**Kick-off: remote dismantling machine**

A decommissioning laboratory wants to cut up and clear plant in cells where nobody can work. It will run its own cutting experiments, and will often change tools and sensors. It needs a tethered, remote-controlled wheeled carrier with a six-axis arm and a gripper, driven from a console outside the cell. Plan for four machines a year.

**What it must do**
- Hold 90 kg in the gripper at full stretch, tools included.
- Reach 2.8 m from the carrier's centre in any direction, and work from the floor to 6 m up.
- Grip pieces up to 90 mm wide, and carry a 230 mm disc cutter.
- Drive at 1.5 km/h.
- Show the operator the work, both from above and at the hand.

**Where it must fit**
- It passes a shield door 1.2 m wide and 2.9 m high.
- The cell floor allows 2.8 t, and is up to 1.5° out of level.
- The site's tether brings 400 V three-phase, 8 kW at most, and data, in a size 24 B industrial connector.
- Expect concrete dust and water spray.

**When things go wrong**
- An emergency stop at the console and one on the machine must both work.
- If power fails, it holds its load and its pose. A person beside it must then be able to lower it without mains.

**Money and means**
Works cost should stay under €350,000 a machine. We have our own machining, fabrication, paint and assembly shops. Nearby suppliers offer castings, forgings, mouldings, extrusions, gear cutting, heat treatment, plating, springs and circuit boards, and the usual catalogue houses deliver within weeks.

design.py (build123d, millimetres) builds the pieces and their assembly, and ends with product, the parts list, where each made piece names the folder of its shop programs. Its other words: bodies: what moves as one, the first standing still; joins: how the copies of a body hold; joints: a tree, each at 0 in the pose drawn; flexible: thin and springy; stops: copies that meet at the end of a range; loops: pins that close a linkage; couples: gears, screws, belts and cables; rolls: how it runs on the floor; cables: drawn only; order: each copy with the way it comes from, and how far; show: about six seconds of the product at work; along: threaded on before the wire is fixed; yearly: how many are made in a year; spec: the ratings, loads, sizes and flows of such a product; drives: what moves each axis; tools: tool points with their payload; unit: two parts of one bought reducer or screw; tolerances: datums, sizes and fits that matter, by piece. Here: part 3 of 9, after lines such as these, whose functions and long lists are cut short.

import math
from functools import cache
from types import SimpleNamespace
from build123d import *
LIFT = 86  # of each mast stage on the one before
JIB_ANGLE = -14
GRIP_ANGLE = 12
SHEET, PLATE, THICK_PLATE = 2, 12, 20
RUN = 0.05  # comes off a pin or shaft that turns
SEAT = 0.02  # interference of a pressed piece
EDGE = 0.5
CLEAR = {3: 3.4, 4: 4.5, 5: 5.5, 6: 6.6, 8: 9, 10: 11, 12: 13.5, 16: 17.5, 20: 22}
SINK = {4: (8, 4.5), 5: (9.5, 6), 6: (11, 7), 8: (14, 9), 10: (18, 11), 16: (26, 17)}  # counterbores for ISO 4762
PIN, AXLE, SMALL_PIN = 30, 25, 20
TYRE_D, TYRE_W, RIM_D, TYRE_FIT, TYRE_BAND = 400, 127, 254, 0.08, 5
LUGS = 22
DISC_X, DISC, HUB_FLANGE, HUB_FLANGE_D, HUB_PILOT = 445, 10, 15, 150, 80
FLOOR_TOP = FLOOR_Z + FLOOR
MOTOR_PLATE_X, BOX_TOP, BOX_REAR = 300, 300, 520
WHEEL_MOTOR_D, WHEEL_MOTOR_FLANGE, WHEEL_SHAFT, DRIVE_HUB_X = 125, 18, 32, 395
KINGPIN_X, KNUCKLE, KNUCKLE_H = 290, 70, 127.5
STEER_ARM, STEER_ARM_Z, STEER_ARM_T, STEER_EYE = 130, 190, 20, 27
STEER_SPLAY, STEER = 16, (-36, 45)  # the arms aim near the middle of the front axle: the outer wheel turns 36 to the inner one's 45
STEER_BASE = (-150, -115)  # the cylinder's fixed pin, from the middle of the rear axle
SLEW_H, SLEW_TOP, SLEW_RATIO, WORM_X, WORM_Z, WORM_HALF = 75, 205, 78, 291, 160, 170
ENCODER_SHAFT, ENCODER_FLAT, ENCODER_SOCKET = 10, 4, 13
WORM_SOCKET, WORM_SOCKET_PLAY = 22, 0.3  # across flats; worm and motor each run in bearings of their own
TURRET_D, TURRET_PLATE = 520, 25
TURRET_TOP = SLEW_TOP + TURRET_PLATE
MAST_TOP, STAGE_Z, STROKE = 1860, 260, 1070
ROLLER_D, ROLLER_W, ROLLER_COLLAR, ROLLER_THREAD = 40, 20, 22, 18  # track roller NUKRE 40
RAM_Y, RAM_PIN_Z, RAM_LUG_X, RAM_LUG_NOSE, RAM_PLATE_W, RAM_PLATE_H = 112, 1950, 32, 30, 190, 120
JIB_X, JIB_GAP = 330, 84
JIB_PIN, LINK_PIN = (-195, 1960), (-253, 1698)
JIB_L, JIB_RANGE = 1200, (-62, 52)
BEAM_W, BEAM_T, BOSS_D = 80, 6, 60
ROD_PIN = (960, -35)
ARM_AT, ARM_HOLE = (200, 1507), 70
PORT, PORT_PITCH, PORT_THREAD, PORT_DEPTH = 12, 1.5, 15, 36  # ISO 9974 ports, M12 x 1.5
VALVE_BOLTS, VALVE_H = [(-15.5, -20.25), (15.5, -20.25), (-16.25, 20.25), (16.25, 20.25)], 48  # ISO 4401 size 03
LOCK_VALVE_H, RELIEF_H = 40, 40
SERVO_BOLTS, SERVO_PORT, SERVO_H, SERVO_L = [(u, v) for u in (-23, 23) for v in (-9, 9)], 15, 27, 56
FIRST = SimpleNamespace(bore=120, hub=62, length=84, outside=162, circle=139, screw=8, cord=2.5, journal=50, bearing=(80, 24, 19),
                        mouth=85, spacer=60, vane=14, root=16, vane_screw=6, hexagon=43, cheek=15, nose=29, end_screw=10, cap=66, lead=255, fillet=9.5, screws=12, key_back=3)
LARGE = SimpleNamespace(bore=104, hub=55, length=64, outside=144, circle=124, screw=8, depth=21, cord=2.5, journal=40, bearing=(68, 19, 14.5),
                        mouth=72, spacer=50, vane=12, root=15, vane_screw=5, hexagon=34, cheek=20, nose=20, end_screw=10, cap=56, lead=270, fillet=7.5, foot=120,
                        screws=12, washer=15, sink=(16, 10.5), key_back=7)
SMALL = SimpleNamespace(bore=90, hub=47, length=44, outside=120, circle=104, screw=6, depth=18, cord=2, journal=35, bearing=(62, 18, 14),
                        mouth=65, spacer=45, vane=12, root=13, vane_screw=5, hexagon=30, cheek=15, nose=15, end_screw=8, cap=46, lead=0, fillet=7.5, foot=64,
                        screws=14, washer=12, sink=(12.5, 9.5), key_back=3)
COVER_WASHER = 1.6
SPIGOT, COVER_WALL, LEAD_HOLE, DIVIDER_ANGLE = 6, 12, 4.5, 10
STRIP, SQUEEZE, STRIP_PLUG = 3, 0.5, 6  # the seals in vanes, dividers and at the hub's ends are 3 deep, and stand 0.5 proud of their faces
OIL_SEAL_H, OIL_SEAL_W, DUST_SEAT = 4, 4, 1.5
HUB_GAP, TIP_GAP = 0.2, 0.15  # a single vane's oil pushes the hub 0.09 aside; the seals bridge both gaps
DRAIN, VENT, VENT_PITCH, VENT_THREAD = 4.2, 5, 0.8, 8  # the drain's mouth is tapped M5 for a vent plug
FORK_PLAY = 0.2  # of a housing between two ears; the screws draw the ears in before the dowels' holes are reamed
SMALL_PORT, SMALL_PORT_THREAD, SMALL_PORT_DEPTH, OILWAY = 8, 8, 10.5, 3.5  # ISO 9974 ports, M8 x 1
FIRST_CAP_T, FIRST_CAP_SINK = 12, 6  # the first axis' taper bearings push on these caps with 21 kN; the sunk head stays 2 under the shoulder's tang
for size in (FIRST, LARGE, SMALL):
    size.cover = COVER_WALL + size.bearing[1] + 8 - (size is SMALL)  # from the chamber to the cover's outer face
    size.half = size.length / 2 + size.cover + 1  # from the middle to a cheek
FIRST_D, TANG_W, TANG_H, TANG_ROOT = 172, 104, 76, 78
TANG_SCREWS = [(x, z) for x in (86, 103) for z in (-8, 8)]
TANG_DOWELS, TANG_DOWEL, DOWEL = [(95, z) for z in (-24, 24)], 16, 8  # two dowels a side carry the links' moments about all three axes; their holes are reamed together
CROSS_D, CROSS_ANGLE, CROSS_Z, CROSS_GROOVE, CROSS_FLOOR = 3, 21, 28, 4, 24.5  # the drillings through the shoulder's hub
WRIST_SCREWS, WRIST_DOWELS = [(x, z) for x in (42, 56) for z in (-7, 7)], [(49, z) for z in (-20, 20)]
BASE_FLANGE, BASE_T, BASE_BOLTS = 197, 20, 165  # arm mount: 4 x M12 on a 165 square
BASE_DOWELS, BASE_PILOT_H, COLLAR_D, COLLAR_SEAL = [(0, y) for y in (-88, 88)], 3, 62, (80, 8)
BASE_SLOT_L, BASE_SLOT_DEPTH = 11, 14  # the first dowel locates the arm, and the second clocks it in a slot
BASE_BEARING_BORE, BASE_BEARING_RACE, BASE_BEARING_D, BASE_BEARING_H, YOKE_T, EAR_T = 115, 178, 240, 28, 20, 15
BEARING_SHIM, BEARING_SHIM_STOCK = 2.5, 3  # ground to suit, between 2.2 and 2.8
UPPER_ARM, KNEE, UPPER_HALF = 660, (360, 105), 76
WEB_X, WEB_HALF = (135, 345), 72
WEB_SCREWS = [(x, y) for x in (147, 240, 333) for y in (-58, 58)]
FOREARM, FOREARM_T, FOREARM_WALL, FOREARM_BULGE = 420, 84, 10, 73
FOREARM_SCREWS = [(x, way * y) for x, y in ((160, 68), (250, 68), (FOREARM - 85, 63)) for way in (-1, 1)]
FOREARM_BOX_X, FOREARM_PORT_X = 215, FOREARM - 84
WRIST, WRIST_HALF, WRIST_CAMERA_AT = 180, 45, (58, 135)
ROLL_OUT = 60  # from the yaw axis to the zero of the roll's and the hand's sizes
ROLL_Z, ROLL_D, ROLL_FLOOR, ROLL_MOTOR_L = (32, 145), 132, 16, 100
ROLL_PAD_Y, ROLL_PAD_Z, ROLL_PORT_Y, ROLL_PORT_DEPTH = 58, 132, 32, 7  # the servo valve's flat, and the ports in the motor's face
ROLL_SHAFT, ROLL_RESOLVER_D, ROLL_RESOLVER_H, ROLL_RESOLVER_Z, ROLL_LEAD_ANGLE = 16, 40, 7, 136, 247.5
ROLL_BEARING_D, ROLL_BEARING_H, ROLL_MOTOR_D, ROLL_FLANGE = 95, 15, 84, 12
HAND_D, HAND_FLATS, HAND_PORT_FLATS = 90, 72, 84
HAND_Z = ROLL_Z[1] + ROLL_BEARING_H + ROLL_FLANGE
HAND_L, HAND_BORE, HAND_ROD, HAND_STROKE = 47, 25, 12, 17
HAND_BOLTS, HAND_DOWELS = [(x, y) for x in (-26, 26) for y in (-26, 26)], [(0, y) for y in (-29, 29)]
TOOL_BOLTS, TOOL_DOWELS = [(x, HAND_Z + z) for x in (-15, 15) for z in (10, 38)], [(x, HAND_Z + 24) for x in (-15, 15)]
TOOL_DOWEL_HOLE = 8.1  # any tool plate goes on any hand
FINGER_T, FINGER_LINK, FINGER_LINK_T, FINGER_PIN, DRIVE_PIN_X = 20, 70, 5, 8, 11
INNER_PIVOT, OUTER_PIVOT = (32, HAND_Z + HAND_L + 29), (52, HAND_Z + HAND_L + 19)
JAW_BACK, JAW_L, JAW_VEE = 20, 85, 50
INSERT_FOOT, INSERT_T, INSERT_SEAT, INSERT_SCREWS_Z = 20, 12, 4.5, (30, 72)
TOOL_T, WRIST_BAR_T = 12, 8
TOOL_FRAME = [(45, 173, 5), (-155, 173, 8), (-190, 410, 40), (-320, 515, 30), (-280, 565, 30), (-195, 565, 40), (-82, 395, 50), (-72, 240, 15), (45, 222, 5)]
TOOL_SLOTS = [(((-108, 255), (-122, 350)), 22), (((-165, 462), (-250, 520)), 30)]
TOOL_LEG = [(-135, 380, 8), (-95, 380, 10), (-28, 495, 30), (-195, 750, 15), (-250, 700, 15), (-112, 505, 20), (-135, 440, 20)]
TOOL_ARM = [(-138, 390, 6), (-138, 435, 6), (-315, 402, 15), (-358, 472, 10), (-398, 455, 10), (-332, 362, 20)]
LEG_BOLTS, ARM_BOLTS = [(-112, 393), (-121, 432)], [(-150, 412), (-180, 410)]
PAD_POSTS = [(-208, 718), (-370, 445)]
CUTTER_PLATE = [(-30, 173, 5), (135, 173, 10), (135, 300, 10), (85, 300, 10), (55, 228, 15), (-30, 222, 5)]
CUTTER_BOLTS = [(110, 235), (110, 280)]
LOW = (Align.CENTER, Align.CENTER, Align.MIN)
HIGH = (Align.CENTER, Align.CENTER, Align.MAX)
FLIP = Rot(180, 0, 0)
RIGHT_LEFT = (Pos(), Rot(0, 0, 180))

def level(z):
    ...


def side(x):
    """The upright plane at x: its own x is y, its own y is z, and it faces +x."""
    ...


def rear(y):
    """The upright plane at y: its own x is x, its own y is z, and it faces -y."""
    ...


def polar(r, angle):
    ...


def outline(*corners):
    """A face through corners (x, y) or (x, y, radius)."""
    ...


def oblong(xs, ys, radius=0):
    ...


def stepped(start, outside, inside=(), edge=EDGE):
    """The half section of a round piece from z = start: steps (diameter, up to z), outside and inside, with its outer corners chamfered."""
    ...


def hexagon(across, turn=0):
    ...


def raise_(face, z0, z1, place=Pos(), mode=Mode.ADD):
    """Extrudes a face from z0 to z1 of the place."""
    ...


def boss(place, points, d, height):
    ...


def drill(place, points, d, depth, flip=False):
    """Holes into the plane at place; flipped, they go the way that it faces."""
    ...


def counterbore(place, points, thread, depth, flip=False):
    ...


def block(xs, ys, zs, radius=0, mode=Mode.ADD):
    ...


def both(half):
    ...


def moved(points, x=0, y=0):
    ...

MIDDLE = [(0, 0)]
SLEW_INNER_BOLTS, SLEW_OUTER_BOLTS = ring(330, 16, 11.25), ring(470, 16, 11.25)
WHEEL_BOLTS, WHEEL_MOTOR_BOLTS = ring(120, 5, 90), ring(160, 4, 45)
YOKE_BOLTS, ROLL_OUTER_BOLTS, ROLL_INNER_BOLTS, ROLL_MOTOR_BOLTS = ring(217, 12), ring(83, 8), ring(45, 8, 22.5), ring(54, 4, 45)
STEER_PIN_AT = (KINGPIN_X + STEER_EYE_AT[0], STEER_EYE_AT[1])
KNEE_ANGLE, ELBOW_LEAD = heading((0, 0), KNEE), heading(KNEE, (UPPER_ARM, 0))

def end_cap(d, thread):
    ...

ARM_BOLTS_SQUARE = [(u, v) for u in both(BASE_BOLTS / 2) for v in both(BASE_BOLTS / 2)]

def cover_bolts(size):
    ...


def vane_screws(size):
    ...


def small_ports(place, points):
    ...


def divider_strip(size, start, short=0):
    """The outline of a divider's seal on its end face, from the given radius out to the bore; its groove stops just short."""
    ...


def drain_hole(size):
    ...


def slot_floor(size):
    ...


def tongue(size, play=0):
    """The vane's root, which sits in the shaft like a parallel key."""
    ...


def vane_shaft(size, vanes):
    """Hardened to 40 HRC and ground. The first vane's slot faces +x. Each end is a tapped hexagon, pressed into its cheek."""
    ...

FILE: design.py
CROSS_MOUTHS = [Rot(0, 0, turn + way * CROSS_ANGLE) * side(LARGE.hub / 2) * Pos(0, way * CROSS_Z) for turn in (0, 180) for way in (-1, 1)]
CROSS_REACH = CROSS_FLOOR * math.tan(math.radians(CROSS_ANGLE))


def make_shoulder_shaft():
    """Two drillings through the hub join the opposite chambers. A groove leads from each mouth to its vane's flank, so that the divider never shuts it."""
    with BuildPart() as part:
        add(vane_shaft(LARGE, 2))
        for mouth in CROSS_MOUTHS[:2]:
            drill(mouth, MIDDLE, CROSS_D, LARGE.hub)
        for turn in RIGHT_LEFT:
            with BuildSketch(Plane(turn * side(CROSS_FLOOR))), Locations(*[(way * CROSS_REACH / 2, way * CROSS_Z) for way in (-1, 1)]):
                SlotCenterToCenter(CROSS_REACH, CROSS_GROOVE)
            extrude(amount=LARGE.hub / 2, mode=Mode.SUBTRACT)
    return part.part


@cache
def make_wrist_shaft():
    return vane_shaft(SMALL, 1)


def vane_seat(size):
    """From the axis to the vane screws' heads."""
    return size.bore / 2 - STRIP_PLUG - size.vane_screw - 1.5


def vane_section(size):
    with BuildSketch() as sketch:
        Circle(size.bore / 2 - TIP_GAP)
        add(oblong((slot_floor(size) + 0.05, size.bore), both(size.vane / 2)), mode=Mode.INTERSECT)
    return sketch.sketch


def vane_strip(size):
    """The outline of a vane's seal, in x and z."""
    root, tip, half = slot_floor(size) + 0.05, size.bore / 2, size.length / 2
    return oblong((root, tip + SQUEEZE), both(half + SQUEEZE)) - oblong((0, tip - STRIP), both(half - STRIP))


def vane(size):
    """The groove of its seal runs along the tip and down both ends."""
    half = size.length / 2 - RUN
    with BuildPart() as part:
        raise_(vane_section(size), -half, half)
        raise_(tongue(size), size.hub / 2 - size.root, size.hub / 2, side(0))
        drill(side(size.bore / 2), vane_screws(size), CLEAR[size.vane_screw], size.bore / 2)
        drill(side(size.bore / 2), vane_screws(size), SINK[size.vane_screw][0] - 0.5, size.bore / 2 - vane_seat(size))
        raise_(vane_strip(size), *both(STRIP / 2), rear(0), Mode.SUBTRACT)
    return part.part


def make_first_vane():
    return vane(FIRST)


@cache
def make_large_vane():
    return vane(LARGE)


@cache
def make_small_vane():
    return vane(SMALL)


def spacer_height(size):
    return size.cover + 1 - COVER_WALL - size.bearing[1]


def seal_spacer(size):
    """Passes the end screw's preload to the bearing; the grease seal runs on it."""
    with BuildPart() as part:
        revolve(stepped(0, [(size.spacer, spacer_height(size))], [(size.journal + 0.1, spacer_height(size))], edge=0.3))
    return part.part


def make_first_spacer():
    return seal_spacer(FIRST)


@cache
def make_large_spacer():
    return seal_spacer(LARGE)


@cache
def make_small_spacer():
    return seal_spacer(SMALL)


@cache
def make_first_shaft_cap():
    with BuildPart() as part:
        revolve(stepped(0, [(FIRST.cap, FIRST_CAP_T)], [(CLEAR[FIRST.end_screw], FIRST_CAP_T - FIRST_CAP_SINK), (SINK[FIRST.end_screw][0], FIRST_CAP_T)]))
    return part.part


@cache
def make_large_shaft_cap():
    return end_cap(LARGE.cap, LARGE.end_screw)


@cache
def make_small_shaft_cap():
    return end_cap(SMALL.cap, SMALL.end_screw)


# ================================================================ arm links
def make_base_flange():
    with BuildPart() as part:
        block(both(BASE_FLANGE / 2), both(BASE_FLANGE / 2), (0, BASE_T), 14)
        top = level(BASE_T)
        drill(top, MIDDLE, ARM_HOLE, BASE_T)
        drill(top, ARM_BOLTS_SQUARE, 13, BASE_T)
        counterbore(top, cover_bolts(FIRST), FIRST.screw, BASE_T)
        drill(top, BASE_DOWELS[:1], DOWEL + SEAT, BASE_T)
        with BuildSketch(Plane(top)), Locations(BASE_DOWELS[1]):
            SlotOverall(BASE_SLOT_L, DOWEL + SEAT, rotation=90)
        extrude(amount=-BASE_SLOT_DEPTH, mode=Mode.SUBTRACT)
        drill(FLIP, MIDDLE, BASE_BEARING_BORE, BASE_PILOT_H + 0.5)
        drill(FLIP, MIDDLE, COLLAR_SEAL[0], BASE_PILOT_H + 0.5 + COLLAR_SEAL[1])
    return part.part


def make_shaft_collar():
    """Stands in for a cheek on the free end of the first shaft; the seal in the base flange runs on it."""
    with BuildPart() as part:
        revolve(stepped(0, [(COLLAR_D, FIRST.cheek)], [(FIRST.journal - 0.2, FIRST.cheek)]))
    return part.part


YOKE_FACE = BASE_BEARING_H - 1 + YOKE_T
YOKE_TOP = YOKE_FACE + LARGE.foot - TANG_ROOT + 2
YOKE_HUB, YOKE_BOSS = 100, 156  # the ears are milled from the boss
YOKE_HEXAGON = 30  # the first vane stands opposite its divider


def yoke_section():
    return stepped(0, [(YOKE_HUB, BASE_BEARING_H - 1 + BEARING_SHIM), (BASE_BEARING_D, YOKE_FACE), (YOKE_BOSS, YOKE_TOP)], [(FIRST.hexagon - 0.5, FIRST.nose), (FIRST.cap + 4, YOKE_TOP)], edge=0)


def yoke_ears():
    return oblong(both(TANG_W / 2 + EAR_T), both(TANG_H / 2), 3)


def make_shoulder_yoke():
    """z = 0 on the first actuator's spacer. The flange lies on the base bearing's outer ring, and two ears clasp the shoulder housing's tang.
    The shaft centres the yoke, and the cover the bearing; the outer ring is screwed tight last, so that the two don't strain each other."""
    with BuildPart() as part:
        revolve(yoke_section())
        block(both(BASE_BEARING_D / 2), both(BASE_BEARING_D / 2), (YOKE_FACE, YOKE_TOP), mode=Mode.SUBTRACT)
        raise_(yoke_ears() - oblong(both((TANG_W + FORK_PLAY) / 2), both(TANG_H)), YOKE_FACE, YOKE_TOP)
        raise_(hexagon(FIRST.hexagon, YOKE_HEXAGON), 0, FIRST.nose, mode=Mode.SUBTRACT)
        drill(level(YOKE_FACE), YOKE_BOLTS, 8, YOKE_T)
        drill(side(BASE_BEARING_D / 2), [(z, YOKE_FACE + LARGE.foot - x) for x, z in TANG_SCREWS], CLEAR[8], BASE_BEARING_D)
        drill(side(BASE_BEARING_D / 2), [(z, YOKE_FACE + LARGE.foot - x) for x, z in TANG_DOWELS], TANG_DOWEL - SEAT, BASE_BEARING_D)
    return part.part


def bearing_shim(thick):
    with BuildPart() as part:
        Cylinder(BASE_BEARING_D / 2, thick, align=LOW)
        drill(level(thick), MIDDLE, BASE_BEARING_RACE + 14, thick)
        drill(level(thick), YOKE_BOLTS, CLEAR[8], thick)
    return part.part


def make_bearing_shim():
    """A fitted ring. With the taper pair set, the step from the first spacer to the base bearing's outer ring is measured against the yoke's,
    and this ring is ground to the difference within 0.01: the flange's screws then pull nothing through either bearing."""
    return bearing_shim(BEARING_SHIM)


ELBOW_VANE = ELBOW_LEAD - 90  # in the upper arm's frame: opposite the divider when the forearm is in line with the upper arm's outer half
CHEEK_HEXAGONS = [((0, 0), 0), ((UPPER_ARM, 0), ELBOW_VANE)]


@cache
def make_upper_arm_cheek():
    first, last = Rot(0, 0, KNEE_ANGLE), Pos(UPPER_ARM, 0) * Rot(0, 0, ELBOW_LEAD)
    reach = UPPER_HALF / math.cos(math.radians((KNEE_ANGLE - ELBOW_LEAD) / 2))
    knee = Pos(*KNEE) * Rot(0, 0, (KNEE_ANGLE + ELBOW_LEAD) / 2)
    corners = [(first, -UPPER_HALF, -UPPER_HALF, 72), (knee, 0, -reach, 150), (last, UPPER_HALF, -UPPER_HALF, 50),
               (last, UPPER_HALF, UPPER_HALF, 50), (knee, 0, reach, 110), (first, -UPPER_HALF, UPPER_HALF, 72)]
    with BuildPart() as part:
        extrude(outline(*[(*tuple((place * Pos(x, y)).position)[:2], radius) for place, x, y, radius in corners]), LARGE.cheek)
        for at, turn in CHEEK_HEXAGONS:
            raise_(hexagon(LARGE.hexagon, turn), 0, LARGE.cheek, Pos(*at), Mode.SUBTRACT)
        drill(first * level(LARGE.cheek), WEB_SCREWS, CLEAR[8], LARGE.cheek)
    return part.part


def make_upper_arm_web():
    """The hollow box between the cheeks, along x from the shoulder."""
    half, (x0, x1) = LARGE.half, WEB_X
    with BuildPart() as part:
        block(WEB_X, both(WEB_HALF), both(half), 10)
        for xs in ((x0 + 23, (x0 + x1) / 2 - 11), ((x0 + x1) / 2 + 11, x1 - 23)):
            block(xs, both(WEB_HALF - 7), both(half), 12, Mode.SUBTRACT)
        for face in (level(half), level(-half) * FLIP):
            drill(face, WEB_SCREWS, 8, 20)
    return part.part


ELBOW_EAR, WRIST_EAR = TANG_W / 2 + FOREARM_WALL, SMALL.outside / 2 + FOREARM_WALL


def forearm_edge(x0, x1):
    """The forearm's half outline: it swells behind the elbow."""
    return [(x0, ELBOW_EAR), (120, ELBOW_EAR, 30), (145, FOREARM_BULGE, 30), (290, FOREARM_BULGE, 100), (FOREARM - 105, WRIST_EAR, 100), (x1, WRIST_EAR)]


def mirrored(corners):
    return [*[(c[0], -c[1], *c[2:]) for c in corners], *reversed(corners)]


FOREARM_WRIST_SCREWS, FOREARM_WRIST_DOWELS = ([(FOREARM - x, z) for x, z in points] for points in (WRIST_SCREWS, WRIST_DOWELS))
FOREARM_BOX_SCREWS = [(FOREARM_BOX_X + x, 0) for x in both(62)]


def make_forearm():
    """A frame whose ears clasp the elbow's tang and the wrist's housing."""
    half, fork, end = FOREARM_T / 2, (SMALL.outside + FORK_PLAY) / 2, FOREARM - 30
    with BuildPart() as part:
        raise_(outline(*mirrored(forearm_edge(TANG_ROOT, end))), -half, half)
        block((0, LARGE.foot + 10), both((TANG_W + FORK_PLAY) / 2), both(half), 8, Mode.SUBTRACT)
        raise_(outline(*mirrored([(LARGE.foot + 22, FOREARM_BULGE - FOREARM_WALL, 12), (FOREARM - 185, FOREARM_BULGE - FOREARM_WALL, 100), (FOREARM - 126, fork + 1, 12)])), -half, half, mode=Mode.SUBTRACT)
        block((FOREARM - 114, FOREARM + 50), both(fork), both(half), 8, Mode.SUBTRACT)
        drill(rear(-FOREARM_BULGE), TANG_SCREWS, CLEAR[8], 2 * FOREARM_BULGE)
        drill(rear(-FOREARM_BULGE), FOREARM_WRIST_SCREWS, CLEAR[6], 2 * FOREARM_BULGE)
        drill(rear(-FOREARM_BULGE), TANG_DOWELS, TANG_DOWEL - SEAT, 2 * FOREARM_BULGE)
        drill(rear(-FOREARM_BULGE), FOREARM_WRIST_DOWELS, DOWEL - SEAT, 2 * FOREARM_BULGE)
        drill(rear(FOREARM_BULGE), FOREARM_BOX_SCREWS, 5, 2 * FOREARM_WALL, flip=True)
        drill(rear(WRIST_EAR), [(FOREARM_PORT_X, 0)], 24, FOREARM_WALL, flip=True)  # lines to the pitch valve
        for face in (level(half), level(-half) * FLIP):
            drill(face, FOREARM_SCREWS, 4, 12)
    return part.part


@cache
def make_forearm_cover():
    with BuildPart() as part:
        extrude(outline(*mirrored(forearm_edge(105, FOREARM - SMALL.foot))), 3)
        drill(level(3), FOREARM_SCREWS, CLEAR[4], 3)
        drill(level(3), [(FOREARM_PORT_X, 0)], 30, 3)  # hoses to the pitch valve and on to the yaw valve
    return part.part


CHEEK_SCREWS, CHEEK_DOWELS = ([(WRIST - x, z) for x, z in points] for points in (WRIST_SCREWS, WRIST_DOWELS))
WRIST_BAR_SCREWS = [(62, -18), (62, 18)]


@cache
def make_wrist_cheek():
    with BuildPart() as part:
        extrude(outline(*mirrored([(-WRIST_HALF, WRIST_HALF, WRIST_HALF - 1), (85, WRIST_HALF, 60), (WRIST - 30, 30, 10)])), SMALL.cheek)
        raise_(hexagon(SMALL.hexagon), 0, SMALL.cheek, mode=Mode.SUBTRACT)
        drill(level(SMALL.cheek), CHEEK_SCREWS, CLEAR[6], SMALL.cheek)
        drill(level(SMALL.cheek), CHEEK_DOWELS, DOWEL - SEAT, SMALL.cheek)
        drill(level(SMALL.cheek), WRIST_BAR_SCREWS, 5, SMALL.cheek)
    return part.part


WRIST_CAMERA_SCREWS = moved([(0, -17), (0, 17)], *WRIST_CAMERA_AT)
WRIST_BAR_Z = SMALL.half + SMALL.cheek + WRIST_BAR_T


def make_wrist_bar():
    """Holds the wrist camera out in front of the left cheek."""
    with BuildPart() as part:
        extrude(outline((46, -75, 6), (78, -75, 6), (76, 165, 6), (42, 165, 6)), WRIST_BAR_T)
        drill(level(WRIST_BAR_T), WRIST_BAR_SCREWS + WRIST_CAMERA_SCREWS, CLEAR[5], WRIST_BAR_T)
    return part.part


# ================================================================ roll and hand: z along the tool
ROLL_TOP = ROLL_Z[1] + 2  # its rim centres the bearing
ROLL_SECTION = (ROLL_Z[0], [(ROLL_D, ROLL_TOP)], [(ROLL_MOTOR_D + 1, ROLL_Z[1] - ROLL_FLOOR), (ROLL_SHAFT + 2, ROLL_RESOLVER_Z), (ROLL_RESOLVER_D, ROLL_Z[1] - 1), (72, ROLL_Z[1]), (ROLL_BEARING_D + SEAT, ROLL_TOP)])
ROLL_FLAT = Rot(0, 0, 90) * side(ROLL_PAD_Y) * Pos(0, ROLL_PAD_Z)
ROLL_LEAD = Rot(0, 0, ROLL_LEAD_ANGLE) * side(ROLL_D / 2) * Pos(0, ROLL_RESOLVER_Z + ROLL_RESOLVER_H / 2)


def roll_oilways():
    """The mouths and lengths of the holes from the servo valve's flat, and of those from the motor's face that meet them."""
    floor = ROLL_Z[1] - ROLL_FLOOR
    runs = [(mouth, Vector(x, ROLL_PORT_Y, floor + ROLL_PORT_DEPTH)) for x in both(SERVO_PORT) for mouth in (Vector(x, ROLL_PAD_Y + 1, ROLL_PAD_Z), Vector(x, ROLL_PORT_Y, floor))]
    return [(Location(Plane(mouth, z_dir=mouth - corner)), d, (mouth - corner).length + over) for (mouth, corner), (d, over) in zip(runs, 2 * [(OILWAY, 0), (OILWAY + 1, 2.5)])]


def make_roll_housing():
    face = level(ROLL_Z[1])
    with BuildPart() as part:
        revolve(stepped(*ROLL_SECTION))
        for way in (-1, 1):
            flat = Rot(0, 0, 90 - 90 * way) * side(SMALL.half)
            raise_(oblong(both(ROLL_D), (0, 2 * ROLL_Z[1])), 0, 10, flat, Mode.SUBTRACT)
            drill(flat, [(y, z - ROLL_OUT) for z, y in CHEEK_SCREWS], 6, 15)
            drill(flat, [(y, z - ROLL_OUT) for z, y in CHEEK_DOWELS], DOWEL - SEAT, 13)
        counterbore(face, ROLL_MOTOR_BOLTS, 5, ROLL_FLOOR)
        drill(face, ROLL_OUTER_BOLTS, 4, 10)
        raise_(oblong(both(ROLL_D), both(ROLL_Z[1])), 0, 10, ROLL_FLAT, Mode.SUBTRACT)
        drill(ROLL_FLAT, SERVO_BOLTS, 5, 12)
        for mouth, d, length in roll_oilways():
            drill(mouth, MIDDLE, d, length)
        drill(ROLL_LEAD, MIDDLE, LEAD_HOLE, (ROLL_D - ROLL_RESOLVER_D) / 2 + 1)
    return part.part


ROLL_HEXAGON, ROLL_SOCKET = 14, (HAND_Z - ROLL_FLANGE - 12, HAND_Z - ROLL_FLANGE + 2)


def roll_flange_section():
    face = HAND_Z - ROLL_FLANGE
    return stepped(ROLL_SOCKET[0], [(35 - RUN, face), (54, face + 1), (HAND_D, HAND_Z)], [(ROLL_HEXAGON - 0.5, face + 6), (0, HAND_Z)], edge=0.3)


def make_roll_flange():
    """It lies on the bearing's inner ring, takes the motor's hexagon and closes the hand's cylinder."""
    with BuildPart() as part:
        revolve(roll_flange_section())
        raise_(hexagon(ROLL_HEXAGON), *ROLL_SOCKET, mode=Mode.SUBTRACT)
        counterbore(level(HAND_Z), ROLL_INNER_BOLTS, 4, ROLL_FLANGE)
        drill(level(HAND_Z), HAND_BOLTS, 6, ROLL_FLANGE - 1)
        drill(level(HAND_Z), HAND_DOWELS, 6 - SEAT, ROLL_FLANGE - 3)
    return part.part


PISTON_T, PISTON_STOP = 10, 4  # the stop collars keep its rings short of the ports
PISTON_GROOVE_D, PISTON_GROOVE_W, BACK_UP_T, BACK_UP_CUT = 21.6, 5, 1.2, 0.5  # it is driven both ways, so the O-ring has a back-up ring on each side
HAND_BORE_END = HAND_Z + HAND_STROKE + PISTON_T + 2 * PISTON_STOP

HAND_SECTION = (HAND_Z, [(HAND_D, HAND_Z + HAND_L)], [(HAND_BORE + 5.5, HAND_Z + 1.6), (HAND_BORE, HAND_BORE_END), (20, HAND_BORE_END + 5), (HAND_ROD + 0.06, HAND_Z + HAND_L)], 0.3)
HAND_PORTS = [turn * side(HAND_PORT_FLATS / 2) * Pos(0, z) for turn, z in zip(RIGHT_LEFT, (HAND_Z + 11, HAND_BORE_END - 2.5))]
HAND_OILWAYS, HAND_OILWAY_L = [HAND_PORTS[0] * Pos(0, 1.4) * Rot(-15, 0, 0), HAND_PORTS[1]], 33  # to either side of the piston; the lower one is drilled aslant through its port


def make_hand_cylinder():
    with BuildPart() as part:
        revolve(stepped(*HAND_SECTION))
        for flat in (rear(-HAND_FLATS / 2), Rot(0, 0, 180) * rear(-HAND_FLATS / 2)):
            raise_(oblong(both(HAND_D), (0, 2 * HAND_Z)), 0, 10, flat, Mode.SUBTRACT)
            drill(flat, TOOL_BOLTS, 8, 18)
            drill(flat, TOOL_DOWELS, DOWEL - SEAT, 17)
        drill(level(HAND_Z + HAND_L), HAND_BOLTS, CLEAR[6], HAND_L)
        drill(level(HAND_Z), HAND_DOWELS, 6 + SEAT, 11, flip=True)
        for port, oilway in zip(HAND_PORTS, HAND_OILWAYS):
            raise_(oblong(both(HAND_D), both(HAND_D)), 0, 10, port, Mode.SUBTRACT)
            small_ports(port, MIDDLE)
            drill(oilway, MIDDLE, OILWAY, HAND_OILWAY_L)
    return part.part


DRIVE_PLATE_Z = (INNER_PIVOT[1] - 9, INNER_PIVOT[1] + 9)
PISTON_Z = HAND_Z + HAND_STROKE / 2 + PISTON_STOP


def make_hand_piston():
    groove = [PISTON_Z + PISTON_T / 2 + z for z in both(PISTON_GROOVE_W / 2)]
    with BuildPart() as part:
        revolve(stepped(PISTON_Z - PISTON_STOP, [(HAND_BORE - 2, PISTON_Z), (HAND_BORE - RUN, groove[0]), (PISTON_GROOVE_D, groove[1]), (HAND_BORE - RUN, PISTON_Z + PISTON_T),
                                                 (HAND_BORE - 2, PISTON_Z + PISTON_T + PISTON_STOP), (HAND_ROD, DRIVE_PLATE_Z[0])], edge=0.3))
        drill(level(DRIVE_PLATE_Z[0]), MIDDLE, 6, 16)
    return part.part


def make_drive_plate():
    with BuildPart() as part:
        block(both(DRIVE_PIN_X + 7), DRIVE_PLATE_Z, (0, FINGER_T), 3)
        drill(level(FINGER_T), [(x, INNER_PIVOT[1]) for x in both(DRIVE_PIN_X)], 6 - SEAT, FINGER_T)
        drill(rear(DRIVE_PLATE_Z[0]), [(0, FINGER_T / 2)], CLEAR[6], DRIVE_PLATE_Z[1] - DRIVE_PLATE_Z[0])
    return part.part


@cache
def make_hand_nose():
    (x0, z0), (x1, z1), foot = INNER_PIVOT, OUTER_PIVOT, HAND_Z + HAND_L
    with BuildPart() as part:
        extrude(outline((x0 - 11, foot), (x0 + 10, foot), (x1 + 10, z1 - 8, 8), (x1 + 10, z1 + 9, 8), (x0 + 4, z0 + 10, 8), (x0 - 11, z0 + 10, 8)), FINGER_T)
        drill(level(FINGER_T), [INNER_PIVOT, OUTER_PIVOT], FINGER_PIN + 0.03, FINGER_T)
    return part.part


@cache
def make_outer_finger_link():
    """Along y from its pivot."""
    with BuildPart() as part:
        extrude(oblong(both(7.5), (-7.5, FINGER_LINK + 7.5), 7), FINGER_LINK_T)
        drill(level(FINGER_LINK_T), [(0, 0), (0, FINGER_LINK)], FINGER_PIN - SEAT, FINGER_LINK_T)
    return part.part


@cache
def make_inner_finger_link():
    """The same with a slotted lever, which lies square to the hand's axis when the jaws are half open."""
    lever, reach = Rot(0, 0, 180 + GRIP_ANGLE), INNER_PIVOT[0] - DRIVE_PIN_X
    with BuildPart() as part:
        extrude(oblong(both(7.5), (-7.5, FINGER_LINK + 7.5), 7), FINGER_LINK_T)
        raise_(oblong((-6, reach + 9.5), both(7), 5.5), 0, FINGER_LINK_T, lever)
        with BuildSketch(Plane(lever * Pos(reach + 1, 0))):
            SlotCenterToCenter(3, 6.2)
        extrude(amount=FINGER_LINK_T, mode=Mode.SUBTRACT)
        drill(level(FINGER_LINK_T), [(0, 0), (0, FINGER_LINK)], FINGER_PIN - SEAT, FINGER_LINK_T)
    return part.part


JAW_PIVOTS = [(0, 0), (OUTER_PIVOT[0] - INNER_PIVOT[0], OUTER_PIVOT[1] - INNER_PIVOT[1])]


@cache
def make_jaw():
    """About its inner pin; the insert stands on a ledge."""
    (x, z), seat, ledge = JAW_PIVOTS[1], INSERT_T - JAW_BACK, 4 - JAW_BACK
    with BuildPart() as part:
        extrude(outline((-9, -9, 7), (x, z - 12, 7), (x + 11, z - 4, 7), (x + 11, 15, 20), (seat + 12, JAW_L, 5), (seat, JAW_L), (seat, INSERT_FOOT), (ledge, INSERT_FOOT), (ledge, 15, 2), (-9, 10, 4)), FINGER_T)
        drill(level(FINGER_T), JAW_PIVOTS, FINGER_PIN + 0.03, FINGER_T)
        drill(side(seat), [(y, FINGER_T / 2) for y in INSERT_SCREWS_Z], 4, 11, flip=True)
    return part.part


@cache
def make_jaw_insert():
    """In the jaw's frame. The deep vee takes a 19 mm tool handle, and the shallow one a rod along the hand."""
    face, seat = -JAW_BACK, INSERT_T - JAW_BACK

    def teeth(y0, y1):
        return [(face + k % 2, y0 + 1.5 * k) for k in range(2 * int((y1 - y0) / 3) + 1)]
    with BuildPart() as part:
        raise_(outline((seat, JAW_L), (face, JAW_L), *teeth(JAW_VEE + 9, JAW_L)[::-1], (face + 7, JAW_VEE), *teeth(INSERT_FOOT, JAW_VEE - 9)[::-1], (seat, INSERT_FOOT)), *both(FINGER_T / 2))
        raise_(outline((face - 1, -4), (face + 3, 0), (face - 1, 4)), -JAW_L, 0, rear(0), Mode.SUBTRACT)
        screws = [(y, 0) for y in INSERT_SCREWS_Z]
        drill(side(face), screws, CLEAR[4], INSERT_T, flip=True)
        drill(side(face), screws, SINK[4][0], INSERT_T - INSERT_SEAT, flip=True)
    return part.part


# ================================================================ the tool on the hand
def make_tool_frame():
    with BuildPart() as part:
        extrude(outline(*TOOL_FRAME), TOOL_T)
        for (a, b), width in TOOL_SLOTS:
            with BuildSketch():
                SlotCenterPoint(((a[0] + b[0]) / 2, (a[1] + b[1]) / 2), b, width)
            extrude(amount=TOOL_T, mode=Mode.SUBTRACT)
        drill(level(TOOL_T), TOOL_BOLTS + LEG_BOLTS + ARM_BOLTS, CLEAR[8], TOOL_T)
        drill(level(TOOL_T), TOOL_DOWELS, TOOL_DOWEL_HOLE, TOOL_T)
    return part.part


def tool_limb(corners, bolts, post):
    with BuildPart() as part:
        extrude(outline(*corners), PLATE)
        drill(level(PLATE), bolts, 8, PLATE)
        drill(level(PLATE), [post], CLEAR[8], PLATE)
    return part.part


def make_tool_leg():
    return tool_limb(TOOL_LEG, LEG_BOLTS, PAD_POSTS[0])


def make_tool_arm():
    return tool_limb(TOOL_ARM, ARM_BOLTS, PAD_POSTS[1])


def make_cutter_plate():
    with BuildPart() as part:
        extrude(outline(*CUTTER_PLATE), TOOL_T)
        drill(level(TOOL_T), TOOL_BOLTS, CLEAR[8], TOOL_T)
        drill(level(TOOL_T), TOOL_DOWELS, TOOL_DOWEL_HOLE, TOOL_T)
        drill(level(TOOL_T), CUTTER_BOLTS, CLEAR[6], TOOL_T)
    return part.part


# ================================================================ standard parts
CAP_SCREWS = {3: (5.5, 2.5), 4: (7, 3), 5: (8.5, 4), 6: (10, 5), 8: (13, 6), 10: (16, 8), 12: (18, 10), 16: (24, 14)}  # head, key
HEXAGON_HEADS = {12: (18, 7.5), 20: (30, 12.5)}  # across flats, height
LOCK_NUTS = {5: (8, 4.7, 1.5), 10: (16, 8.4, 3), 12: (18, 10.8, 3.6), 20: (30, 18, 6)}  # across flats, hexagon, collar


@cache
def screw(d, length):
    head, key = CAP_SCREWS[d]
    with BuildPart() as part:
        Cylinder(head / 2, d, align=LOW)
        Cylinder(d / 2, length, align=HIGH)
        raise_(hexagon(key), 0.45 * d, d, mode=Mode.SUBTRACT)
    return part.part


@cache
def washer_screw(d, length, washer):
    """A cap screw with a captive washer, ISO 10644; z = 0 under the washer."""
    with BuildPart() as part:
        add(level(COVER_WASHER) * screw(d, length))
        Cylinder(washer / 2, COVER_WASHER, align=LOW)
    return part.part


@cache
def bolt(d, length):
    across, height = HEXAGON_HEADS[d]
    with BuildPart() as part:
        extrude(hexagon(across), height)
        Cylinder(d / 2, length, align=HIGH)
    return part.part


@cache
def button_screw(length):
    """ISO 7380 M5."""
    with BuildPart() as part:
        revolve(Plane.XZ * outline((0, -length), (2.5, -length), (2.5, 0), (4.75, 0), (4.75, 0.4), (4.3, 1.1), (1.9, 2.75), (0, 2.75)))
        raise_(hexagon(3), 0.7, 2.75, mode=Mode.SUBTRACT)
    return part.part


@cache
def lock_nut(d):
    across, height, collar = LOCK_NUTS[d]
    with BuildPart() as part:
        extrude(hexagon(across), height)
        with Locations(level(height)):
            Cone(0.47 * across, 0.4 * across, collar, align=LOW)
        drill(level(height + collar), MIDDLE, d, height + collar)
    return part.part


@cache
def sleeve(bore, outside, length):
    """A bush, washer, seal or ring."""
    with BuildPart() as part:
        revolve(stepped(0, [(outside, length)], [(bore, length)], edge=0))
    return part.part


@cache
def dowel(d, length):
    with BuildPart() as part:
        revolve(stepped(0, [(d, length)], edge=d / 10))
    return part.part


@cache
def sunk_screw(d, length):
    """ISO 10642; z = 0 on top of its head."""
    head = 1.12 * d
    with BuildPart() as part:
        revolve(Plane.XZ * outline((0, -length), (d / 2, -length), (d / 2, d / 2 - head), (head, 0), (0, 0)))
        raise_(hexagon(CAP_SCREWS[d][1] - 1), -0.35 * d, 0, mode=Mode.SUBTRACT)
    return part.part


@cache
def plain_nut(d, across, height):
    with BuildPart() as part:
        extrude(hexagon(across), height)
        drill(level(height), MIDDLE, d, height)
    return part.part


@cache
def make_roller_stud():
    """z = 0 on the wall. Turning its eccentric collar sets the roller to the rail; the offset of 1 is not drawn"""
    with BuildPart() as part:
        revolve(stepped(-36.5, [(ROLLER_THREAD, -14), (ROLLER_COLLAR - 0.02, 0), (27, 0.8), (21, 0.8 + ROLLER_W), (27, 21.5)], edge=0))
        raise_(hexagon(8), -36.5, -30, mode=Mode.SUBTRACT)
    return part.part


@cache
def make_guide_roller():
    with BuildPart() as part:
        revolve(stepped(0.82, [(ROLLER_D, 0.78 + ROLLER_W)], [(21.04, 0.78 + ROLLER_W)]))
    return part.part


@cache
def make_weight_stud():
    with BuildPart() as part:
        Cylinder(10, 450, align=HIGH)
    return part.part


@cache
def o_ring(bore, cord):
    with BuildPart() as part:
        Torus((bore + cord) / 2, cord / 2)
    return part.part


@cache
def back_up_ring():
    """It opens at its cut to pass the piston's land."""
    with BuildPart() as part:
        add(sleeve(PISTON_GROOVE_D, HAND_BORE, BACK_UP_T))
        block((0, HAND_BORE), both(BACK_UP_CUT / 2), (0, BACK_UP_T), mode=Mode.SUBTRACT)  # the scarf is drawn square
    return part.part


@cache
def lip_seal(bore, outside, width):
    with BuildPart() as part:
        with BuildSketch(Plane.XZ):
            Polygon((bore / 2, 0), (bore / 2 + 1.5, 0), (bore / 2 + 2, width - 2), (outside / 2 - 1.5, width - 2), (outside / 2 - 1.5, 0), (outside / 2, 0), (outside / 2, width), (bore / 2 + 0.6, width), (bore / 2, 2), align=None)
        revolve()
    return part.part


def vane_seal(size):
    """Two plugs on its back close the counterbores of the vane's screws."""
    with BuildPart() as part:
        raise_(vane_strip(size), *both(STRIP / 2), rear(0))
        boss(side(size.bore / 2 - STRIP_PLUG), vane_screws(size), SINK[size.vane_screw][0] - 0.5, STRIP_PLUG - 1)
    return part.part


def divider_seal(size):
    half = size.length / 2
    with BuildPart() as part:
        raise_(divider_strip(size, size.hub / 2 - SQUEEZE), *both(half + SQUEEZE))
        block((size.hub / 2 + STRIP, size.bore), both(STRIP), both(half - STRIP), mode=Mode.SUBTRACT)
    return part.part


def hub_seal(size):
    """It bears on the end of the hub, and closes the corner between the vane's and the divider's seals."""
    return level(-SQUEEZE) * sleeve(size.journal + 2 * OIL_SEAL_H, size.hub + STRIP, STRIP + SQUEEZE)


def oil_seal(size):
    return level(STRIP) * lip_seal(size.journal, size.journal + 2 * OIL_SEAL_H, OIL_SEAL_W)


def dust_seal(size):
    """Round the resolver, against the cheek."""
    return level(size.cover - DUST_SEAT) * sleeve(size.mouth + 1, size.mouth + 8, DUST_SEAT + 1 + SQUEEZE)


def vent_plug(size):
    """Its slot takes a screwdriver."""
    with BuildPart() as part:
        revolve(stepped(0, [(VENT, VENT)], edge=EDGE))
        block(both(VENT), both(0.4), (VENT - 1, VENT), mode=Mode.SUBTRACT)
    return drain_hole(size) * level(-VENT - 1) * part.part


def raceway(bore, outside, width):
    """A taper roller bearing's outer raceway: its radius at z = 0 and at the full width."""
    small = outside / 2 - 0.2 * (outside - bore)
    return small, small + 0.25 * width


@cache
def bearing_cup(size):
    outside, width, cup = size_of(size).bearing
    small, large = raceway(size_of(size).journal, outside, width)
    with BuildPart() as part:
        Cylinder(outside / 2, cup, align=LOW)
        Cone(small, large, width, align=LOW, mode=Mode.SUBTRACT)
    return part.part


@cache
def bearing_cone(size):
    """The inner ring with its rollers as their envelope"""
    (outside, width, cup), bore = size_of(size).bearing, size_of(size).journal
    small, large = raceway(bore, outside, width)
    with BuildPart() as part:
        with BuildSketch(Plane.XZ):
            Polygon((bore / 2, 0), (bore / 2 + 3, 0), (bore / 2 + 3, 1.5), (small + 0.35, 1.5), (small + 0.25 * cup - 0.025, cup), (bore / 2 + 6, width - 2), (bore / 2 + 6, width), (bore / 2, width), align=None)
        revolve()
    return part.part


def size_of(name):
    return {"33010": FIRST, "32008": LARGE, "32007": SMALL, "32005": SimpleNamespace(journal=25, bearing=(47, 15, 11.5))}[name]


def crossed_roller_ring(inside, outside, height, outer):
    """Either ring; the rollers are drawn as a ridge on the inner one"""
    r, h = (inside if outer else outside) / 2, height / 2
    race = [(r, 0), (r, h - 3), (r + 3, h), (r, h + 3), (r, height)]
    back = (outside if outer else inside) / 2
    return Plane.XZ * outline((back, 0), *race, (back, height))


def make_base_bearing_inner_ring():
    with BuildPart() as part:
        revolve(crossed_roller_ring(BASE_BEARING_BORE, BASE_BEARING_RACE - 0.1, BASE_BEARING_H, outer=False))
        drill(level(BASE_BEARING_H), cover_bolts(FIRST), 8, BASE_BEARING_H)
    return part.part


def make_base_bearing_outer_ring():
    with BuildPart() as part:
        revolve(crossed_roller_ring(BASE_BEARING_RACE, BASE_BEARING_D, BASE_BEARING_H, outer=True))
        counterbore(level(0), YOKE_BOLTS, 8, BASE_BEARING_H, flip=True)
    return part.part


def make_roll_bearing_inner_ring():
    with BuildPart() as part:
        revolve(crossed_roller_ring(35, 65.9, ROLL_BEARING_H, outer=False))
        drill(level(ROLL_BEARING_H), ROLL_INNER_BOLTS, 4, ROLL_BEARING_H)
    return part.part


def make_roll_bearing_outer_ring():
    with BuildPart() as part:
        revolve(crossed_roller_ring(66, ROLL_BEARING_D, ROLL_BEARING_H, outer=True))
        counterbore(level(ROLL_BEARING_H), ROLL_OUTER_BOLTS, 4, ROLL_BEARING_H)
    return part.part


# ================================================================ bought units: wheels and drives
@cache
def make_tyre():
    """Solid and non-marking; z = 0 at its inner face. The tread's notches alternate from side to side."""
    r = TYRE_D / 2
    with BuildPart() as part:
        revolve(Plane.XZ * outline((RIM_D / 2 + TYRE_BAND, 6), (RIM_D / 2 + 16, 6), (RIM_D / 2 + 20, 0, 4), (r - 22, 0, 30), (r - 2, 18, 22), (r, TYRE_W / 2, 300), (r - 2, TYRE_W - 18, 22),
                                   (r - 22, TYRE_W, 30), (RIM_D / 2 + 20, TYRE_W, 4), (RIM_D / 2 + 16, TYRE_W - 6), (RIM_D / 2 + TYRE_BAND, TYRE_W - 6)))
        notch = outline((r - 17, -3), (r + 2, -7), (r + 2, 7), (r - 17, 3))
        extrude([Rot(0, 0, 360 * (k + half / 2) / LUGS) * level(half * (TYRE_W - 54)) * notch.face() for k in range(LUGS) for half in (0, 1)], 54, mode=Mode.SUBTRACT)
    return part.part


WHEEL_MOTOR_FACE = MOTOR_PLATE_X + THICK_PLATE


@cache
def make_wheel_motor():
    """Orbital motor with brake; z = 0 on the mounting face."""
    nose = DRIVE_HUB_X - WHEEL_MOTOR_FACE - 4
    with BuildPart() as part:
        revolve(stepped(-215, [(105, -150), (118, -60), (WHEEL_MOTOR_D, 0), (95, nose - 18), (80, nose)], [(0, -60), (48.1, nose - 14), (WHEEL_SHAFT + 8.1, nose)], edge=2))
        block(both(72), both(72), (0, WHEEL_MOTOR_FLANGE), 15)
        drill(level(WHEEL_MOTOR_FLANGE), MIDDLE, 48.1, WHEEL_MOTOR_FLANGE)
        drill(level(WHEEL_MOTOR_FLANGE), WHEEL_MOTOR_BOLTS, CLEAR[12], WHEEL_MOTOR_FLANGE)
    return part.part


@cache
def make_wheel_motor_shaft():
    hub, end = DRIVE_HUB_X - WHEEL_MOTOR_FACE, DISC_X + DISC - WHEEL_MOTOR_FACE
    with BuildPart() as part:
        revolve(stepped(-59.9, [(48, hub - 18.1), (WHEEL_SHAFT + 8, hub), (WHEEL_SHAFT - 0.02, end - 1), (20, end + 29)], edge=0))
        block((0, WHEEL_SHAFT / 2 + 3), both(4.98), (hub + 5, end - 6))
    return part.part


def make_slew_housing():
    """The fixed ring, its guard and the worm's tunnel; z = 0 on the floor plate."""
    worm, high = level(-FLOOR_TOP) * WORM, SLEW_H
    with BuildPart() as part:
        revolve(Plane.XZ * outline((140, 0), (280, 0), (280, high - 5), (262, high - 5), (262, 10), (200, 10), (200, 35), (206, 43), (200, 51), (200, high), (140, high)))
        boss(worm * level(-WORM_HALF), MIDDLE, 88, 2 * WORM_HALF)
        for z in (-WORM_HALF, WORM_HALF - 16):
            raise_(oblong(both(64), both(43), 20), z, z + 16, worm)
        revolve(Plane.XZ * oblong((207, 262), (10, 100)), mode=Mode.SUBTRACT)
        drill(worm * level(WORM_HALF - 10), MIDDLE, 60.2, 2 * WORM_HALF - 20)
        drill(worm * level(50), MIDDLE, WORM_D + 1, 100)
        drill(worm * level(WORM_HALF), MIDDLE, 36.2, 2 * WORM_HALF)
        drill(worm * level(WORM_HALF), WORM_BOLTS, 10, 16)
        drill(worm * level(-WORM_HALF), WORM_BOLTS, 5, 16, flip=True)
        counterbore(level(high), SLEW_INNER_BOLTS, 16, high)
    return part.part


WORM_BOLTS, WORM_D = [(-52, 0), (52, 0)], 61.6


def make_slew_ring():
    top = SLEW_TOP - FLOOR_TOP
    with BuildPart() as part:
        revolve(Plane.XZ * outline((200.1, 11), (260, 11), (260, top), (200.1, top), (200.1, 51), (206.1, 43), (200.1, 35)))
        drill(level(top), SLEW_OUTER_BOLTS, 16, 40)
    return part.part


def encoder_shaft_section(play=0):
    with BuildSketch() as sketch:
        Circle(ENCODER_SHAFT / 2 - play)
        add(oblong((ENCODER_FLAT - play, ENCODER_SHAFT), both(ENCODER_SHAFT)), mode=Mode.SUBTRACT)
    return sketch.sketch


def make_slew_worm():
    with BuildPart() as part:
        revolve(stepped(-WORM_HALF + 1, [(36, -WORM_HALF + 10.1), (60, -45), (WORM_D, -2), (WORM_D - 8, 2), (WORM_D, 45), (60, WORM_HALF - 10.1), (36, WORM_HALF - 1)], edge=0))
        raise_(hexagon(WORM_SOCKET), WORM_HALF - 42, WORM_HALF, mode=Mode.SUBTRACT)
        raise_(encoder_shaft_section(), -WORM_HALF, ENCODER_SOCKET - WORM_HALF, mode=Mode.SUBTRACT)
    return part.part


def make_slew_motor():
    with BuildPart() as part:
        revolve(stepped(0, [(72, 60), (82, 135), (70, 150)], [(26.1, 10), (34.1, 50), (0, 150)], edge=0))
        block(both(64), both(38), (0, 14), 20)
        drill(level(10), MIDDLE, 26.1, 10)
        drill(level(14), MIDDLE, 34.1, 4)
        drill(level(14), WORM_BOLTS, CLEAR[10], 14)
    return part.part


def make_slew_motor_shaft():
    with BuildPart() as part:
        revolve(stepped(0, [(26, 10.1), (34, 49.9)], edge=0))
        raise_(hexagon(WORM_SOCKET - WORM_SOCKET_PLAY), -38, 0)
    return part.part


def flanged(width, length, thick, holes, thread):
    """Adds a foot plate with clearance holes to the piece in hand."""
    block(both(length / 2), both(width / 2), (0, thick), min(width / 4, 8))
    drill(level(thick), holes, CLEAR[thread], thick)


def make_slew_encoder():
    with BuildPart() as part:
        revolve(stepped(0, [(58, 45)], [(ENCODER_SHAFT + 0.1, 6), (16.1, 20), (0, 45)], edge=1))
        flanged(60, 120, 4, WORM_BOLTS, 5)
        drill(level(4), MIDDLE, ENCODER_SHAFT + 0.1, 4)
    return part.part


def make_slew_encoder_shaft():
    """The worm's socket turns it by its flat."""
    with BuildPart() as part:
        revolve(stepped(0, [(ENCODER_SHAFT, 6.1), (16, 19.9)], edge=0))
        raise_(encoder_shaft_section(0.02), 1 - ENCODER_SOCKET, 0)
    return part.part


def make_roll_motor():
    """Gerotor motor; z = 0 on its face, in which its two ports lie with their O-rings; the body is below."""
    with BuildPart() as part:
        revolve(stepped(-ROLL_MOTOR_L, [(70, 10 - ROLL_MOTOR_L), (ROLL_MOTOR_D, 0)], [(0, -24), (24.1, -6), (ROLL_SHAFT + 0.1, 0)], edge=0))
        drill(level(0), [(x, ROLL_PORT_Y) for x in both(SERVO_PORT)], OILWAY + 1, 8)
        drill(level(0), ROLL_MOTOR_BOLTS, 5, 12)
    return part.part


def make_roll_motor_shaft():
    with BuildPart() as part:
        revolve(stepped(-23.9, [(24, -6.1), (ROLL_SHAFT, ROLL_FLOOR + 2)], edge=0))
        raise_(hexagon(ROLL_HEXAGON - RUN), ROLL_FLOOR + 2, ROLL_FLOOR + 16)
    return part.part


# ================================================================ bought units: cylinders, along z from the fixed pin
STEER_CYLINDER = SimpleNamespace(bore=40, rod=25, wall=5, pin=SMALL_PIN, eyes=(STEER_EYE, STEER_EYE), length=math.dist(STEER_BASE, STEER_PIN_AT),
                                 out=0, stroke=0, barrel=(28, 266), neck=0)
JIB_CYLINDER = SimpleNamespace(bore=63, rod=35, wall=5, pin=PIN, eyes=(JIB_GAP - 1, BEAM_W - 2 * BEAM_T - 1), length=0, out=0, stroke=0, barrel=(38, 580), neck=140)
LIFT_CYLINDER = SimpleNamespace(bore=63, rod=45, wall=5, pin=AXLE, eyes=(0, 2 * RAM_LUG_X - 1), length=RAM_PIN_Z + LIFT - TURRET_TOP, out=LIFT, stroke=STROKE, barrel=(0, 1250), neck=0)
RAM_PISTON, RAM_END = 35, 14


def jib_ram_length(angle):
    return math.dist(LINK_PIN, tuple((Pos(*JIB_PIN) * Rot(0, 0, angle) * Pos(*ROD_PIN)).position)[:2])


def steering_ram_length(angle):
    return math.dist(STEER_BASE, moved([polar(STEER_ARM, STEER_SPLAY - 90 + angle)], KINGPIN_X)[0])


# The steering's piston bottoms at each lock, so the linkage never bears the cylinder's stalled force.
STEER_CYLINDER.out = STEER_CYLINDER.length - steering_ram_length(STEER[0])
STEER_CYLINDER.stroke = steering_ram_length(STEER[1]) - steering_ram_length(STEER[0])
JIB_CYLINDER.length = jib_ram_length(JIB_ANGLE)
JIB_CYLINDER.out = JIB_CYLINDER.length - jib_ram_length(JIB_RANGE[0])
JIB_CYLINDER.stroke = jib_ram_length(JIB_RANGE[1]) - jib_ram_length(JIB_RANGE[0])


def eye(ram, z, width, stem, towards):
    boss(side(-width / 2), [(0, z)], ram.pin + 20, width)
    boss(level(min(z, z + towards)), MIDDLE, min(stem, width - 1), abs(towards))
    drill(side(width / 2), [(0, z)], ram.pin, width)


def barrel(ram):
    (z0, z1), floor = ram.barrel, ram.barrel[0] + RAM_END
    with BuildPart() as part:
        revolve(stepped(z0, [(ram.bore + 2 * ram.wall, z1 - 35), (ram.bore + 2 * ram.wall + 3, z1)], [(0, floor), (ram.bore, floor + ram.stroke + RAM_PISTON), (ram.rod + 0.06, z1)], edge=0))
        if ram.eyes[0]:
            eye(ram, 0, ram.eyes[0], ram.rod, z0 + 2)
        else:
            boss(FLIP, MIDDLE, 20, TURRET_PLATE + 26)
    return part.part


def piston_rod(ram):
    z, neck = ram.barrel[0] + RAM_END + ram.out, ram.length - ram.pin
    steps = [(ram.rod, ram.length - ram.neck), (ram.rod + 17, neck - 8), (ram.rod, neck)] if ram.neck else [(ram.rod, neck)]
    with BuildPart() as part:
        revolve(stepped(z, [(ram.bore - 0.06, z + RAM_PISTON), *steps], edge=0))
        eye(ram, ram.length, ram.eyes[1], ram.rod - 2, -ram.pin - 2)
    return part.part


LOAD_PORT = Rot(0, 0, 180) * rear(-JIB_CYLINDER.bore / 2 - JIB_CYLINDER.wall - 4) * Pos(0, JIB_CYLINDER.barrel[0] + 10)


def make_jib_barrel():
    """The load limiter's pressure sensor screws into a boss under its base, behind the counterbalance valve"""
    with BuildPart() as part:
        add(barrel(JIB_CYLINDER))
        boss(LOAD_PORT * FLIP, MIDDLE, 16, 8)
        drill(LOAD_PORT, MIDDLE, 6, 8)
    return part.part


# ================================================================ bought units: hydraulics
@cache
def make_valve():
    """ISO 4401 size 03 with two coils, along y."""
    with BuildPart() as part:
        block(both(23), both(36), (0, VALVE_H), 3)
        for turn in RIGHT_LEFT:
            boss(turn * rear(-36), [(0, 25)], 44, 52)
            boss(turn * rear(-88), [(0, 25)], 28, 12)
            raise_(oblong(both(14), (-76, -48), 3), 40, 72, turn)
        counterbore(level(VALVE_H), VALVE_BOLTS, 5, VALVE_H)
    return part.part


def make_lock_valve():
    """A sandwich plate under the gripper's valve; it traps the oil in the hand."""
    with BuildPart() as part:
        block(both(23), both(40), (0, LOCK_VALVE_H), 3)
        for turn in RIGHT_LEFT:
            raise_(hexagon(24), 0, 8, turn * rear(-40) * Pos(0, LOCK_VALVE_H / 2))
        drill(level(LOCK_VALVE_H), VALVE_BOLTS, CLEAR[5], LOCK_VALVE_H)
    return part.part


@cache
def make_relief_plate():
    """ISO 4401 size 03 sandwich plate, with a sealed relief cartridge for each work port."""
    with BuildPart() as part:
        block(both(23), both(40), (0, RELIEF_H), 3)
        for turn in RIGHT_LEFT:
            end = turn * rear(-40) * Pos(0, RELIEF_H / 2)
            raise_(hexagon(24), 0, 8, end)
            boss(end, MIDDLE, 18, 24)
        drill(level(RELIEF_H), VALVE_BOLTS, CLEAR[5], RELIEF_H)
    return part.part


def make_pressure_block():
    """The dump valve's coil at one end, the relief and unloading cartridges at the other."""
    with BuildPart() as part:
        block(both(23), both(36), (0, VALVE_H), 3)
        boss(rear(-36), [(0, 25)], 44, 52)
        raise_(oblong(both(14), (-76, -48), 3), 40, 72)
        for z in (12, 36):
            raise_(hexagon(22), 0, 45, rear(36) * Pos(0, z) * FLIP)
        counterbore(level(VALVE_H), VALVE_BOLTS, 5, VALVE_H)
    return part.part


@cache
def make_port_plug():
    """z = 0 under the collar, which holds its seal."""
    with BuildPart() as part:
        revolve(stepped(-12, [(PORT, 0), (17, 4.5)]))
        raise_(hexagon(6), -2.5, 4.5, mode=Mode.SUBTRACT)
    return part.part


@cache
def make_servo_valve():
    with BuildPart() as part:
        block(both(SERVO_L / 2), both(15), (0, SERVO_H), 2)
        boss(level(SERVO_H), MIDDLE, 28, 10)
        drill(level(SERVO_H), SERVO_BOLTS, CLEAR[5], SERVO_H)
        for turn in RIGHT_LEFT:
            drill(turn * side(SERVO_L / 2), [(0, 14)], 6, 9)
            raise_(hexagon(8), 0, 2, turn * rear(-15) * Pos(SERVO_PORT, 5))  # a shock relief's cap
    return part.part


@cache
def make_pressure_sensor():
    with BuildPart() as part:
        revolve(stepped(-6, [(6, 0), (11, 19)], edge=0.3))
        extrude(hexagon(12), 5)
    return part.part
